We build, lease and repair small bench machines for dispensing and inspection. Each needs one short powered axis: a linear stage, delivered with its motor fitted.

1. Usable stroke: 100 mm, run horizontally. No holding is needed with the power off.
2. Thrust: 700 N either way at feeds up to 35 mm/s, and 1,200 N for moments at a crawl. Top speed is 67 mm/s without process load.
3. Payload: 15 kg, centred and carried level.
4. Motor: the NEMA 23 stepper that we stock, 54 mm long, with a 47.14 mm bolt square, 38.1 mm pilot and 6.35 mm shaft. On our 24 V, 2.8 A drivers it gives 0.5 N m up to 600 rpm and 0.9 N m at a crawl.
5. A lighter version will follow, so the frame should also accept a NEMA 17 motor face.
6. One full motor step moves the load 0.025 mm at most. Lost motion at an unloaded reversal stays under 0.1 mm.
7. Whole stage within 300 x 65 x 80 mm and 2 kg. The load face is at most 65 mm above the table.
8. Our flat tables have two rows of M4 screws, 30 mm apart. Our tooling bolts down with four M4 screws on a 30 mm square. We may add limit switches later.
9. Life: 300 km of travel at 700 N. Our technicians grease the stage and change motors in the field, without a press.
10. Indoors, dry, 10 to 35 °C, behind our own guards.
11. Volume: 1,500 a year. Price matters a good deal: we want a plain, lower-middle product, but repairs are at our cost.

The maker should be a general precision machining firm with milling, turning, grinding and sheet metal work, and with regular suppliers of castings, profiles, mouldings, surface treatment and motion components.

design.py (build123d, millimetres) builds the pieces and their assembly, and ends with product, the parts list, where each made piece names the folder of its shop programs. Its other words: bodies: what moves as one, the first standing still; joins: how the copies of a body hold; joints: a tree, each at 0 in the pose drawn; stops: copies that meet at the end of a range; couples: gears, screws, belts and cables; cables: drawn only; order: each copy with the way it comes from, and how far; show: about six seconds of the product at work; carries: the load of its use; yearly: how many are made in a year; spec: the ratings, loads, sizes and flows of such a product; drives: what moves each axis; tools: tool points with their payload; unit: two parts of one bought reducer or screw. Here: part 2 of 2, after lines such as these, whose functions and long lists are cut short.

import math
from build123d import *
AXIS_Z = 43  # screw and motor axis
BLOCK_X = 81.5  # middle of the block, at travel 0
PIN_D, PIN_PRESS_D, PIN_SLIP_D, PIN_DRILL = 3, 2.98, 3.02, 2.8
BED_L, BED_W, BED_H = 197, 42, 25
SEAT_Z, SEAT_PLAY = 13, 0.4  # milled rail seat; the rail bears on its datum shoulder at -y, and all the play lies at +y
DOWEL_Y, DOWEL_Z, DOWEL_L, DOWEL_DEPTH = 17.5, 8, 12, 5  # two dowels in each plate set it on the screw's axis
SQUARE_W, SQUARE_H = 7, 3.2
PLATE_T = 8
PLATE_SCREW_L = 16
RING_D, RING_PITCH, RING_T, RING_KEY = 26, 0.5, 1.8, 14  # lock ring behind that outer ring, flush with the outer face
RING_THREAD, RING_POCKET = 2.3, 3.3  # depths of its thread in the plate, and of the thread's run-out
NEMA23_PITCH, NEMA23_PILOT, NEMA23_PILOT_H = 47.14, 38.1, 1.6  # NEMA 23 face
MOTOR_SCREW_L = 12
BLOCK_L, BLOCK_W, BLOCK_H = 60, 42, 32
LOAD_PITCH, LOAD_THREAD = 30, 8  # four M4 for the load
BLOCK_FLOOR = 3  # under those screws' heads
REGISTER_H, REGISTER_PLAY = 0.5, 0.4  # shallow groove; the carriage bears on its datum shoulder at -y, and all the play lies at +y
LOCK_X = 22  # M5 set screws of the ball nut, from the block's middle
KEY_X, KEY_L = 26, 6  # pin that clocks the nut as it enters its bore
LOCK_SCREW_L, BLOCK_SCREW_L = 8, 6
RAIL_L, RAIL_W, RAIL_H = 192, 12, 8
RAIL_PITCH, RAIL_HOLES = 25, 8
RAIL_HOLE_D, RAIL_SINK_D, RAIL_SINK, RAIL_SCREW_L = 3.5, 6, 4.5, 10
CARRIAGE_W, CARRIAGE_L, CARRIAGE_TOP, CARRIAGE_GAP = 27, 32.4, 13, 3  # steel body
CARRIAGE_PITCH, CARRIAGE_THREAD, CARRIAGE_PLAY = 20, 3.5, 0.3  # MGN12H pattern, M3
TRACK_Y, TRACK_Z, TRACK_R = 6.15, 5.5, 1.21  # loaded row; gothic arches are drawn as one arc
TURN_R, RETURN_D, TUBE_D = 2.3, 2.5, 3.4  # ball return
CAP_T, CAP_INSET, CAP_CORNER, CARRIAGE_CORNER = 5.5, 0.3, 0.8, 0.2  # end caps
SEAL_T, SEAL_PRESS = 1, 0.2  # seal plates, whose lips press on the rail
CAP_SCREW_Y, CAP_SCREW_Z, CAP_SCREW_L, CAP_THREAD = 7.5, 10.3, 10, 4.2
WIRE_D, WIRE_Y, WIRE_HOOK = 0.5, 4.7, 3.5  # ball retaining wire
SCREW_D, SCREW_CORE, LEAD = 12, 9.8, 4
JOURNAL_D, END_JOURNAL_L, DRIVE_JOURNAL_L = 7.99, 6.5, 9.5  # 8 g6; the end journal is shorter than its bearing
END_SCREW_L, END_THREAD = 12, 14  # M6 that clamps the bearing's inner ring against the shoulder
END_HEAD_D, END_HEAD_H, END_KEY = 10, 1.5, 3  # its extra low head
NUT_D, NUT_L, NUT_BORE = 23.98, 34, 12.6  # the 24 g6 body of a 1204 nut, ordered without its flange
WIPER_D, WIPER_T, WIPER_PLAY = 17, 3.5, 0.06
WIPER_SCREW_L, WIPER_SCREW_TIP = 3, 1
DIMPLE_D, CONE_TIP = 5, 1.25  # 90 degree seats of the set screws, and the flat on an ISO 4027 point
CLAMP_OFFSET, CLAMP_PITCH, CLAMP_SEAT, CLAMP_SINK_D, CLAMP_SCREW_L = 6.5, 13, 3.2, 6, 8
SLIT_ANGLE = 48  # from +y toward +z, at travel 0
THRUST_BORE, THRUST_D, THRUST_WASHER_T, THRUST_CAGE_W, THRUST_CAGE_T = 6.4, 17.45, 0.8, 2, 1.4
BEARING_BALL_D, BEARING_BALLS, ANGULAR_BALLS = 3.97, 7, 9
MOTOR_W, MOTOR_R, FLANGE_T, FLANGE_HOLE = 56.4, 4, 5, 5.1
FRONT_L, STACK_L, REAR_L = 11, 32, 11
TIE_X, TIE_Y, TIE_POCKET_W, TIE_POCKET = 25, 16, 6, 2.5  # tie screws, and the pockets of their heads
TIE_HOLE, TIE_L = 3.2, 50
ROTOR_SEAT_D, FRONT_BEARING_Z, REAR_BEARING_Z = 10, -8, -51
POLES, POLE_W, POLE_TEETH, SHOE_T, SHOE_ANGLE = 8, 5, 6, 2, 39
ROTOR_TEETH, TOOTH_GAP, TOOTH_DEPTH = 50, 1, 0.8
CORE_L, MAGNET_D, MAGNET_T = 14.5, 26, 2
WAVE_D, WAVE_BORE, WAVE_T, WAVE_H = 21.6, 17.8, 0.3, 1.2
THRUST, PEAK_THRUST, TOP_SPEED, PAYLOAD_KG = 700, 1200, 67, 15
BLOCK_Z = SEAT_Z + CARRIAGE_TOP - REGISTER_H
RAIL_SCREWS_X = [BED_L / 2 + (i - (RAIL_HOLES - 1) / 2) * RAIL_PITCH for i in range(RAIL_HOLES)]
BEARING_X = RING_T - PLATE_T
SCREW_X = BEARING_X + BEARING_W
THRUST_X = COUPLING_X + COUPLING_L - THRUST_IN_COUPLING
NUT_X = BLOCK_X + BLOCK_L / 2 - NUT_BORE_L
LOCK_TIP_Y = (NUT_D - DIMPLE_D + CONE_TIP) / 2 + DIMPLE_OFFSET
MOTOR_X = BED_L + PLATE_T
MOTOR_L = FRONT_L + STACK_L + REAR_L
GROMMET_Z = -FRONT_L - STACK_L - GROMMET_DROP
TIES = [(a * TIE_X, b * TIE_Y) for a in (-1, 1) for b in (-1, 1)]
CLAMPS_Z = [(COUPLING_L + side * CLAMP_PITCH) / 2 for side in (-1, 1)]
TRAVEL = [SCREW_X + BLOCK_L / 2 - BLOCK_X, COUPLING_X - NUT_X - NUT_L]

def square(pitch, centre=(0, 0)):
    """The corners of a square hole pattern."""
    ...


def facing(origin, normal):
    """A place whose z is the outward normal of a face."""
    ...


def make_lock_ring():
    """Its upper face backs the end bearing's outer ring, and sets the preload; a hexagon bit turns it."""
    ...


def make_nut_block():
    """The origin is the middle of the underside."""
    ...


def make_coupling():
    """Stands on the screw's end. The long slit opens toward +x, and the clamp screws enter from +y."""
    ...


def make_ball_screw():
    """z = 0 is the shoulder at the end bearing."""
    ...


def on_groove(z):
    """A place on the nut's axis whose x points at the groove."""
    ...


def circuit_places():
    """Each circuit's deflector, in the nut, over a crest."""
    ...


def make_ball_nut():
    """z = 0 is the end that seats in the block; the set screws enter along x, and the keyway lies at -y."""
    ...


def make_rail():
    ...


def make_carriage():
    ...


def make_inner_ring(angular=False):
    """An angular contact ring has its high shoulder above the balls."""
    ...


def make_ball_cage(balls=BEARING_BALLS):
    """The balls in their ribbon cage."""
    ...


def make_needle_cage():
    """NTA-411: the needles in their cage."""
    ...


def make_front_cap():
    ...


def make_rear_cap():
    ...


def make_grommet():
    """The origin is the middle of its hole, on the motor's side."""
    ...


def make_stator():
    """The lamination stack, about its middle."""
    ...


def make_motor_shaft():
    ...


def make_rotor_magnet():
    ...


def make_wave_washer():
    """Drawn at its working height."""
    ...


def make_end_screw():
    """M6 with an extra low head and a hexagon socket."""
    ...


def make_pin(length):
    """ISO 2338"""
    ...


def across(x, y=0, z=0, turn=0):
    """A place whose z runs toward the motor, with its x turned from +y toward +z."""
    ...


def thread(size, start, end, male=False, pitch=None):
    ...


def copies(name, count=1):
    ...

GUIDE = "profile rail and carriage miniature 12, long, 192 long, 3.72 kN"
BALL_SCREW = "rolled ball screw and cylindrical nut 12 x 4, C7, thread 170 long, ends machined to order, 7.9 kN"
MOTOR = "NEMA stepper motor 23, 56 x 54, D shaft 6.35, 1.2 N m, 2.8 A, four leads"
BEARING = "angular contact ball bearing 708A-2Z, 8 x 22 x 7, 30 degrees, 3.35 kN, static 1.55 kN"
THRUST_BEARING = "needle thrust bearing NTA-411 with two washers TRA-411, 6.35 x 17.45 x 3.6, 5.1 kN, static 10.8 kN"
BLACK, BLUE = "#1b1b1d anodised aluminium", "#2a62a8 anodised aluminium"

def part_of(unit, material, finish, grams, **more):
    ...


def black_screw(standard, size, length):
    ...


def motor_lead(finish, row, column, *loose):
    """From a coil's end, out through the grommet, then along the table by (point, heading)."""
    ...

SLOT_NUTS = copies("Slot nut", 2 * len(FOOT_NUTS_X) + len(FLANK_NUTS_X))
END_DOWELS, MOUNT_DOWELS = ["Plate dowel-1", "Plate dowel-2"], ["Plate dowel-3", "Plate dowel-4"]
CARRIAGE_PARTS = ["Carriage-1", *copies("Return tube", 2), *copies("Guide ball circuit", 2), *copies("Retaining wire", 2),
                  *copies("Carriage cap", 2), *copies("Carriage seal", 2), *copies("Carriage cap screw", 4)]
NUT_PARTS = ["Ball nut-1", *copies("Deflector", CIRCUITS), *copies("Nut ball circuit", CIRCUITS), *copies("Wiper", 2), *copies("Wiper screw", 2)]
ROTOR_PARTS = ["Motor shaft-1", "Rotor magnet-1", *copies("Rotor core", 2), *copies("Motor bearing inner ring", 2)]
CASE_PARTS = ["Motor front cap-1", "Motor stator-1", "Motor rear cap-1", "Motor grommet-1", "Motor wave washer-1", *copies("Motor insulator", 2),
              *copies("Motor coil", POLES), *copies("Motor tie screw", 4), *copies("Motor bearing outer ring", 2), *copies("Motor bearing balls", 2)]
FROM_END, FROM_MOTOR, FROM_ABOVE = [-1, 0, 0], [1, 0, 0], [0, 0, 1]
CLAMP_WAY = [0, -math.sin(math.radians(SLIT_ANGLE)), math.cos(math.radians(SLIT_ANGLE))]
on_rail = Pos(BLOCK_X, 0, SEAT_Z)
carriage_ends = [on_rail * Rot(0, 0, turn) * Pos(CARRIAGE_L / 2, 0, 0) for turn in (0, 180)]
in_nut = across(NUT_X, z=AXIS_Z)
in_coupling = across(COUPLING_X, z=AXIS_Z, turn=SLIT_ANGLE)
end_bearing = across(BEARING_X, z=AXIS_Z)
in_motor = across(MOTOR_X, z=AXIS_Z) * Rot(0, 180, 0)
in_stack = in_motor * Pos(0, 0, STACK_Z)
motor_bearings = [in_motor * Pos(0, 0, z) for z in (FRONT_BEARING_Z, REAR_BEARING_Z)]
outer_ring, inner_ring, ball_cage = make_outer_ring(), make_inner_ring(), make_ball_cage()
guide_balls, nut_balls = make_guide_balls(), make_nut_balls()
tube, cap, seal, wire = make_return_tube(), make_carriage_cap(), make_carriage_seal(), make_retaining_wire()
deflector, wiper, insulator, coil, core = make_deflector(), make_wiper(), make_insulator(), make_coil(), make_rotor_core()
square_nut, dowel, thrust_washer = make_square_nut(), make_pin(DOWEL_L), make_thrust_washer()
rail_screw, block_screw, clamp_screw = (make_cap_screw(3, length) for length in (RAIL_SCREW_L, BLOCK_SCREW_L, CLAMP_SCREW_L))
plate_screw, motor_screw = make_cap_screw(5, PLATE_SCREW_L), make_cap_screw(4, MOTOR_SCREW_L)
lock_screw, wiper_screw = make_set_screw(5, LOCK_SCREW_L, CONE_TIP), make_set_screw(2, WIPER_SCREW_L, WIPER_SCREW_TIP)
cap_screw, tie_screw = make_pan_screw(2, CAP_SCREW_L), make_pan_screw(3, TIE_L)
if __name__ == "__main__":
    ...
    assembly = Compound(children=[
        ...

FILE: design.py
        end_bearing * make_ball_cage(ANGULAR_BALLS),  # End bearing balls-1
        end_bearing * make_inner_ring(angular=True),  # End bearing inner ring-1
        across(-PLATE_T, z=AXIS_Z) * make_lock_ring(),  # Lock ring-1
        facing((BEARING_X, 0, AXIS_Z), FROM_END) * make_end_screw(),  # End screw-1
        Pos(BED_L / 2, 0, SEAT_Z) * make_rail(),  # Rail-1
        *[Pos(x, 0, SEAT_Z + RAIL_H - RAIL_SINK) * rail_screw for x in RAIL_SCREWS_X],  # Rail screw
        on_rail * make_carriage(),  # Carriage-1
        *[on_rail * Pos(0, side * (TRACK_Y + 2 * TURN_R), TRACK_Z) * tube for side in (-1, 1)],  # Return tube
        *[on_rail * Pos(0, side * (TRACK_Y + TURN_R), TRACK_Z) * guide_balls for side in (-1, 1)],  # Guide ball circuit
        *[on_rail * Rot(0, 0, turn) * Pos(0, WIRE_Y, TRACK_Z) * wire for turn in (0, 180)],  # Retaining wire
        *[end * cap for end in carriage_ends],  # Carriage cap
        *[end * Pos(CAP_T, 0, 0) * seal for end in carriage_ends],  # Carriage seal
        *[end * across(CAP_T + SEAL_T, side * CAP_SCREW_Y, CAP_SCREW_Z) * cap_screw for end in carriage_ends for side in (-1, 1)],  # Carriage cap screw
        Pos(BLOCK_X, 0, BLOCK_Z) * make_nut_block(),  # Nut block-1
        Pos(BLOCK_X + KEY_X, 0, BLOCK_Z + REGISTER_H) * make_pin(KEY_L),  # Nut key pin-1
        *[Pos(x, y, SEAT_Z + CARRIAGE_TOP + BLOCK_FLOOR) * block_screw for x, y in square(CARRIAGE_PITCH, (BLOCK_X, 0))],  # Block screw
        in_nut * on_groove(SCREW_X - NUT_X) * make_ball_screw(),  # Ball screw-1
        in_nut * make_ball_nut(),  # Ball nut-1
        *[in_nut * place * deflector for place in circuit_places()],  # Deflector
        *[in_nut * place * nut_balls for place in circuit_places()],  # Nut ball circuit
        *[in_nut * on_groove(z) * wiper for z in (0, NUT_L - WIPER_T)],  # Wiper
        *[in_nut * facing((0, WIPER_D / 2 + WIPER_SCREW_L, z), (0, 1, 0)) * wiper_screw for z in (WIPER_T / 2, NUT_L - WIPER_T / 2)],  # Wiper screw
        *[facing((BLOCK_X + LOCK_X, side * (LOCK_TIP_Y + LOCK_SCREW_L), AXIS_Z), (0, side, 0)) * lock_screw for side in (-1, 1)],  # Nut set screw
        in_coupling * make_coupling(),  # Coupling-1
        *[in_coupling * facing((CLAMP_OFFSET, CLAMP_SEAT, z), (0, 1, 0)) * clamp_screw for z in CLAMPS_Z],  # Clamp screw
        *[across(THRUST_X + x, z=AXIS_Z) * thrust_washer for x in (0, THRUST_WASHER_T + THRUST_CAGE_W)],  # Thrust bearing washer
        across(THRUST_X + THRUST_WASHER_T, z=AXIS_Z) * make_needle_cage(),  # Thrust bearing needles-1
        in_motor * make_front_cap(),  # Motor front cap-1
        in_stack * make_stator(),  # Motor stator-1
        *[in_stack * Rot(turn, 0, 0) * insulator for turn in (0, 180)],  # Motor insulator
        *[in_stack * Rot(0, 0, i * 360 / POLES) * coil for i in range(POLES)],  # Motor coil
        in_motor * make_rear_cap(),  # Motor rear cap-1
        in_motor * Pos(0, -MOTOR_W / 2, GROMMET_Z) * make_grommet(),  # Motor grommet-1
        *[in_motor * Pos(x, y, -TIE_POCKET) * tie_screw for x, y in TIES],  # Motor tie screw
        in_motor * Rot(0, 0, 90 - SLIT_ANGLE) * make_motor_shaft(),  # Motor shaft-1
        in_stack * make_rotor_magnet(),  # Rotor magnet-1
        *[in_stack * Rot(turn, 0, turn / ROTOR_TEETH) * Pos(0, 0, MAGNET_T / 2) * core for turn in (0, 180)],  # Rotor core
        *[place * outer_ring for place in motor_bearings],  # Motor bearing outer ring
        *[place * ball_cage for place in motor_bearings],  # Motor bearing balls
        *[place * inner_ring for place in motor_bearings],  # Motor bearing inner ring
        in_motor * Pos(0, 0, REAR_BEARING_Z - WAVE_H) * make_wave_washer(),  # Motor wave washer-1
        *[across(MOTOR_X + FLANGE_T, y, z) * motor_screw for y, z in square(NEMA23_PITCH, (0, AXIS_Z))],  # Motor screw
    ])

product = {
    "name": "Ball screw linear stage, 12 x 4, 100 mm stroke",
    "yearly": 1500,
    "pieces": {
        "Bed": {"folder": "bed", "material": "aluminium 6063-T6", "finish": "anodised aluminium"},
        "End plate": {"folder": "end_plate", "material": "aluminium 6061-T6", "finish": BLACK,
                      "threads": [thread(RING_D, (0, AXIS_Z, 0), (0, AXIS_Z, RING_THREAD), pitch=RING_PITCH)]},
        "Lock ring": {"folder": "lock_ring", "material": "free-cutting steel 11SMnPb30", "finish": "blackened steel",
                      "threads": [thread(RING_D, (0, 0, 0), (0, 0, RING_T), male=True, pitch=RING_PITCH)]},
        "Motor plate": {"folder": "motor_plate", "material": "aluminium 6061-T6", "finish": BLACK},
        "Nut block": {"folder": "nut_block", "material": "aluminium 6061-T6", "finish": BLACK},
        "Coupling": {"folder": "coupling", "material": "aluminium 6061-T6", "finish": BLUE},
        "Rail": part_of(GUIDE, "bearing steel", "blackened steel", 125),
        "Carriage": part_of(GUIDE, "bearing steel", "ground steel", 44, threads=[
            *[thread(3, (x, y, CARRIAGE_TOP), (x, y, CARRIAGE_TOP - CARRIAGE_THREAD)) for x, y in square(CARRIAGE_PITCH)],
            *[thread(2, (end * CARRIAGE_L / 2, side * CAP_SCREW_Y, CAP_SCREW_Z), (end * (CARRIAGE_L / 2 - CAP_THREAD), side * CAP_SCREW_Y, CAP_SCREW_Z))
              for end in (-1, 1) for side in (-1, 1)]]),
        "Return tube": part_of(GUIDE, "acetal (POM)", "white plastic", 0.2),
        "Guide ball circuit": part_of(GUIDE, "bearing steel", "bright steel", 1.7),
        "Retaining wire": part_of(GUIDE, "stainless spring steel 301", "bright steel", 0.08),
        "Carriage cap": part_of(GUIDE, "acetal (POM)", "black plastic", 1.2),
        "Carriage seal": part_of(GUIDE, "rubber NBR", "black rubber", 0.4),
        "Carriage cap screw": part_of(GUIDE, "steel", "zinc steel", 0.35, threads=[thread(2, (0, 0, 0), (0, 0, -CAP_SCREW_L), male=True)]),
        "Ball screw": part_of(BALL_SCREW, "steel C45, induction hardened", "bright steel", 130,
                              threads=[thread(6, (0, 0, -END_JOURNAL_L), (0, 0, END_THREAD - END_JOURNAL_L))]),
        "Ball nut": part_of(BALL_SCREW, "case-hardening steel 16MnCr5", "blackened steel", 67),
        "Deflector": part_of(BALL_SCREW, "PA6-GF30", "orange plastic", 0.35),
        "Nut ball circuit": part_of(BALL_SCREW, "bearing steel", "bright steel", 1),
        "Wiper": part_of(BALL_SCREW, "TPU", "white plastic", 0.55),
        "Wiper screw": part_of(BALL_SCREW, "steel", "blackened steel", 0.06),
        "End bearing outer ring": part_of(BEARING, "bearing steel", "bright steel", 6.9),
        "End bearing balls": part_of(BEARING, "bearing steel", "bright steel", 2.4),
        "End bearing inner ring": part_of(BEARING, "bearing steel", "bright steel", 3.3),
        "Thrust bearing washer": part_of(THRUST_BEARING, "bearing steel", "bright steel", 1.3),
        "Thrust bearing needles": part_of(THRUST_BEARING, "bearing steel", "bright steel", 1.8),
        "Motor front cap": part_of(MOTOR, "die-cast aluminium", "aluminium", 52),
        "Motor stator": part_of(MOTOR, "laminated steel", "black paint", 330),
        "Motor insulator": part_of(MOTOR, "PA6", "white plastic", 2),
        "Motor coil": part_of(MOTOR, "enamelled copper wire", "copper", 10),
        "Motor rear cap": part_of(MOTOR, "die-cast aluminium", "aluminium", 39, threads=[thread(3, (x, y, REAR_L - MOTOR_L), (x, y, -MOTOR_L)) for x, y in TIES]),
        "Motor grommet": part_of(MOTOR, "PVC", "black plastic", 0.6),
        "Motor tie screw": part_of(MOTOR, "steel", "zinc steel", 3, threads=[thread(3, (0, 0, 0), (0, 0, -TIE_L), male=True)]),
        "Motor shaft": part_of(MOTOR, "stainless steel 303", "ground steel", 33),
        "Rotor magnet": part_of(MOTOR, "neodymium magnet", "nickel", 7),
        "Rotor core": part_of(MOTOR, "laminated steel", "grey steel", 66),
        "Motor bearing outer ring": part_of(MOTOR, "bearing steel", "bright steel", 6.9),
        "Motor bearing balls": part_of(MOTOR, "bearing steel", "bright steel", 1.9),
        "Motor bearing inner ring": part_of(MOTOR, "bearing steel", "bright steel", 3.2),
        "Motor wave washer": part_of(MOTOR, "spring steel", "bright steel", 0.28, flexible=True),
        "Slot nut": part_of("square nut M4, 7 x 7 x 3.2, zinc plated", "steel", "zinc steel", 0.9, threads=[thread(4, (0, 0, 0), (0, 0, SQUARE_H))]),
        "Plate screw": black_screw("ISO4762", 5, PLATE_SCREW_L),
        "Plate dowel": {"bought": f"ISO2338 {PIN_D}x{DOWEL_L}", "finish": "ground steel"},
        "Nut key pin": {"bought": f"ISO2338 {PIN_D}x{KEY_L}", "finish": "ground steel"},
        "End screw": part_of(f"extra low head socket screw M6 x {END_SCREW_L}, head {END_HEAD_D} x {END_HEAD_H}", "alloy steel", "blackened steel", 3.4,
                             threads=[thread(6, (0, 0, 0), (0, 0, -END_SCREW_L), male=True)]),
        "Motor screw": black_screw("ISO4762", 4, MOTOR_SCREW_L),
        "Rail screw": black_screw("ISO4762", 3, RAIL_SCREW_L),
        "Block screw": black_screw("ISO4762", 3, BLOCK_SCREW_L),
        "Clamp screw": black_screw("ISO4762", 3, CLAMP_SCREW_L),
        "Nut set screw": part_of(f"cone point set screw M5 x {LOCK_SCREW_L}, 45H, ISO 4027", "alloy steel, hardened", "blackened steel", 0.8,
                                 threads=[thread(5, (0, 0, 0), (0, 0, (5 - CONE_TIP) / 2 - LOCK_SCREW_L), male=True)]),
    },
    # Balls roll and circulate; each set of them is one piece that stays with its nut, carriage or outer ring
    "bodies": {
        "frame": ["Bed-1"],
        "slide": ["Nut block-1", "Nut key pin-1", *copies("Block screw", 4), *copies("Nut set screw", 2), *CARRIAGE_PARTS, *NUT_PARTS],
        "spindle": ["Ball screw-1", "End screw-1", "Coupling-1", *copies("Clamp screw", 2), "End bearing inner ring-1", "Thrust bearing washer-1", *ROTOR_PARTS],
    },
    "joins": [
        *[[nut, "Bed-1", "rests"] for nut in SLOT_NUTS],  # captive, and free to slide until the host's screws draw them up
        *[[dowel, "End plate-1", "press"] for dowel in END_DOWELS],
        *[[dowel, "Motor plate-1", "press"] for dowel in MOUNT_DOWELS],
        ["Nut key pin-1", "Nut block-1", "press"],
        ["End screw-1", "Ball screw-1", "glue"],  # thread locker
        ["Coupling-1", "Ball screw-1", "clamp"],
        ["Coupling-1", "Motor shaft-1", "clamp"],
    ],
    # Screw and slide are open, and the block closes on the end plate and on the coupling: the host machine guards them.
    "joints": [
        {"name": "travel", "type": "slide", "on": "frame", "moves": "slide", "at": [BLOCK_X, 0, SEAT_Z + CARRIAGE_TOP], "axis": [1, 0, 0], "range": TRAVEL},
        {"name": "screw", "type": "hinge", "on": "frame", "moves": "spindle", "at": [MOTOR_X, 0, AXIS_Z], "axis": [1, 0, 0]},
    ],
    # These meet only in an over-run, and stall the motor; the controller keeps to the nominal stroke between them.
    "stops": [
        {"joint": "travel", "at": TRAVEL[0], "between": ["Nut block-1", "End bearing outer ring-1"]},
        {"joint": "travel", "at": TRAVEL[1], "between": ["Ball nut-1", "Coupling-1"]},
    ],
    "couples": [{"follows": "screw", "drive": "travel", "ratio": -360 / LEAD, "between": ["Ball screw-1", "Ball nut-1"], "unit": True}],
    # The screw stands between two opposed bearings, which the lock ring preloads. Thrust toward the end plate goes from the screw's
    # neck through the angular contact bearing into the lock ring. Thrust toward the motor goes from the screw's shoulder through the
    # coupling, face on face, and the needle bearing into the motor plate. The rotor floats on its wave washer, and takes neither.
    "drives": [{"joint": "travel", "by": ["Motor stator-1", "Motor shaft-1"], "rated": THRUST, "peak": PEAK_THRUST, "speed": TOP_SPEED, "brake": False}],
    "tools": [{"on": "Nut block-1", "at": [BLOCK_X, 0, BLOCK_Z + BLOCK_H], "payload_kg": PAYLOAD_KG}],
    "carries": [{"on": ["Nut block-1"], "newtons": 10 * PAYLOAD_KG}],
    # Supply: the host's chopper driver, 24 to 36 V DC, set to 2.8 A a phase; the host's stop circuit cuts that driver.
    # Phase A: black and green; phase B: red and blue; four coils in series each; leads 0.34 mm2 (AWG 22), with bare ends.
    # The stage has no board, plug, sensor, encoder or brake. The leads are 300 long, and drawn shorter
    "cables": [
        motor_lead("red plastic", 1, -1, ((302, -2, 1), (1, 0, 0)), ((346, 6, 1), (1, 0.6, 0)), ((346, 24, 5), (-1, 0.6, 0.2)), ((340, 34, 8), (0.6, 1, 0)), ((358, 54, 8), (0, 1, 0))),
        motor_lead("blue plastic", 1, 1, ((302, 1, 2), (1, 0.1, 0)), ((343, 8, 3), (1, 0.6, 0)), ((340, 21, 2), (-1, 0.3, 0)), ((300, 36, 1), (-1, 0.3, 0))),
        motor_lead("black plastic", -1, -1, ((302, 4, 1), (1, 0.2, 0)), ((338, 11, 1), (1, 0.6, 0)), ((335, 24, 5), (-1, 0.3, 0)), ((312, 38, 1), (-1, 0.6, 0))),
        motor_lead("green plastic", -1, 1, ((302, 7, 1), (1, 0.2, 0)), ((333, 12, 5), (1, 0.6, 0)), ((332, 26, 7), (-1, 0.8, 0)), ((322, 44, 1), (-0.3, 1, 0))),
    ],
    # Every screw that the shop fits, and the lock ring, goes in with medium thread locker: plate screws at 5 N m,
    # end screw at 3 N m with the coupling held. The coupling is pushed home on the screw's shoulder. The end bearing goes in with its
    # outer ring's high shoulder toward the lock ring; lithium grease keeps the needles and their washers in their recesses.
    # The lock ring goes in once the motor's shaft has centred the needle bearing; 0.6 N m on it sets the preload.
    # The motor's clamp screw is tightened next, while a feeler as thick as the rotor's float lies under the motor's flange;
    # the feeler is drawn out, and the motor's screws pull the flange home.
    # Rail and carriage go in with their datum sides at -y; rail and block are pushed home on those sides while their screws are tightened.
    "order": [
        {"put": ["Bed-1"]},
        {"put": SLOT_NUTS, "from": FROM_END, "travel": 40},
        {"put": ["Rail-1"], "from": FROM_ABOVE, "travel": 20},
        {"put": copies("Rail screw", RAIL_HOLES), "from": FROM_ABOVE, "travel": 20},
        {"put": CARRIAGE_PARTS, "from": FROM_END, "travel": 115},
        {"group": "block", "steps": [
            {"put": ["Nut block-1"]},
            {"put": ["Nut key pin-1"], "from": [0, 0, -1], "travel": 10},
        ]},
        {"put": ["@block"], "from": FROM_ABOVE, "travel": 10},
        {"put": copies("Block screw", 4), "from": FROM_ABOVE, "travel": 40},
        {"put": ["Ball screw-1", *NUT_PARTS], "from": FROM_MOTOR, "travel": 210},
        {"put": ["Nut set screw-1"], "from": [0, -1, 0], "travel": 15},
        {"put": ["Nut set screw-2"], "from": [0, 1, 0], "travel": 15},
        {"put": ["Coupling-1"], "from": FROM_MOTOR, "travel": 30},
        {"put": ["Clamp screw-1"], "from": CLAMP_WAY, "travel": 20},
        {"group": "end", "steps": [
            {"put": ["End plate-1"]},
            {"put": END_DOWELS, "from": FROM_END, "travel": 15},
        ]},
        {"put": ["@end"], "from": FROM_END, "travel": 15},
        {"put": ["Plate screw-1", "Plate screw-2"], "from": FROM_END, "travel": 25},
        {"put": ["End bearing outer ring-1", "End bearing balls-1", "End bearing inner ring-1"], "from": FROM_END, "travel": 10},
        {"put": ["End screw-1"], "from": FROM_END, "travel": 15},
        {"put": ["Thrust bearing washer-1"], "from": FROM_MOTOR, "travel": 10},
        {"group": "mount", "steps": [
            {"put": ["Motor plate-1"]},
            {"put": MOUNT_DOWELS, "from": FROM_MOTOR, "travel": 15},
            {"put": ["Thrust bearing washer-2"], "from": FROM_END, "travel": 10},
            {"put": ["Thrust bearing needles-1"], "from": FROM_END, "travel": 10},
        ]},
        {"put": ["@mount"], "from": FROM_MOTOR, "travel": 15},
        {"put": ["Plate screw-3", "Plate screw-4"], "from": FROM_MOTOR, "travel": 25},
        {"put": [*CASE_PARTS, *ROTOR_PARTS], "from": FROM_MOTOR, "travel": 30},
        {"put": ["Lock ring-1"], "from": FROM_END, "travel": 5},
        {"put": ["Clamp screw-2"], "from": CLAMP_WAY, "travel": 20},
        {"put": copies("Motor screw", 4), "from": FROM_MOTOR, "travel": 65},
    ],
    "show": [
        {"move": {"travel": 55}, "seconds": 1.4},
        {"move": {"travel": -45}, "seconds": 2.4},
        {"move": {"travel": -20}, "seconds": 0.7},
        {"move": {"travel": 5}, "seconds": 0.7},
        {"move": {"travel": 0}, "seconds": 0.6},
    ],
    "spec": {
        "size": [PLATE_T + MOTOR_X + MOTOR_L, MOTOR_W, AXIS_Z + MOTOR_W / 2],
        "grams": 1750,
        "volts": 24,
        "loads": [{"on": "Nut block-1", "newtons": THRUST, "way": [way, 0, 0], "at": [BLOCK_X, 0, BLOCK_Z + BLOCK_H]} for way in (-1, 1)],
        "mates": [["Motor plate-1", "NEMA 23"], ["Nut block-1", f"holes {LOAD_PITCH}"]],
    },
}
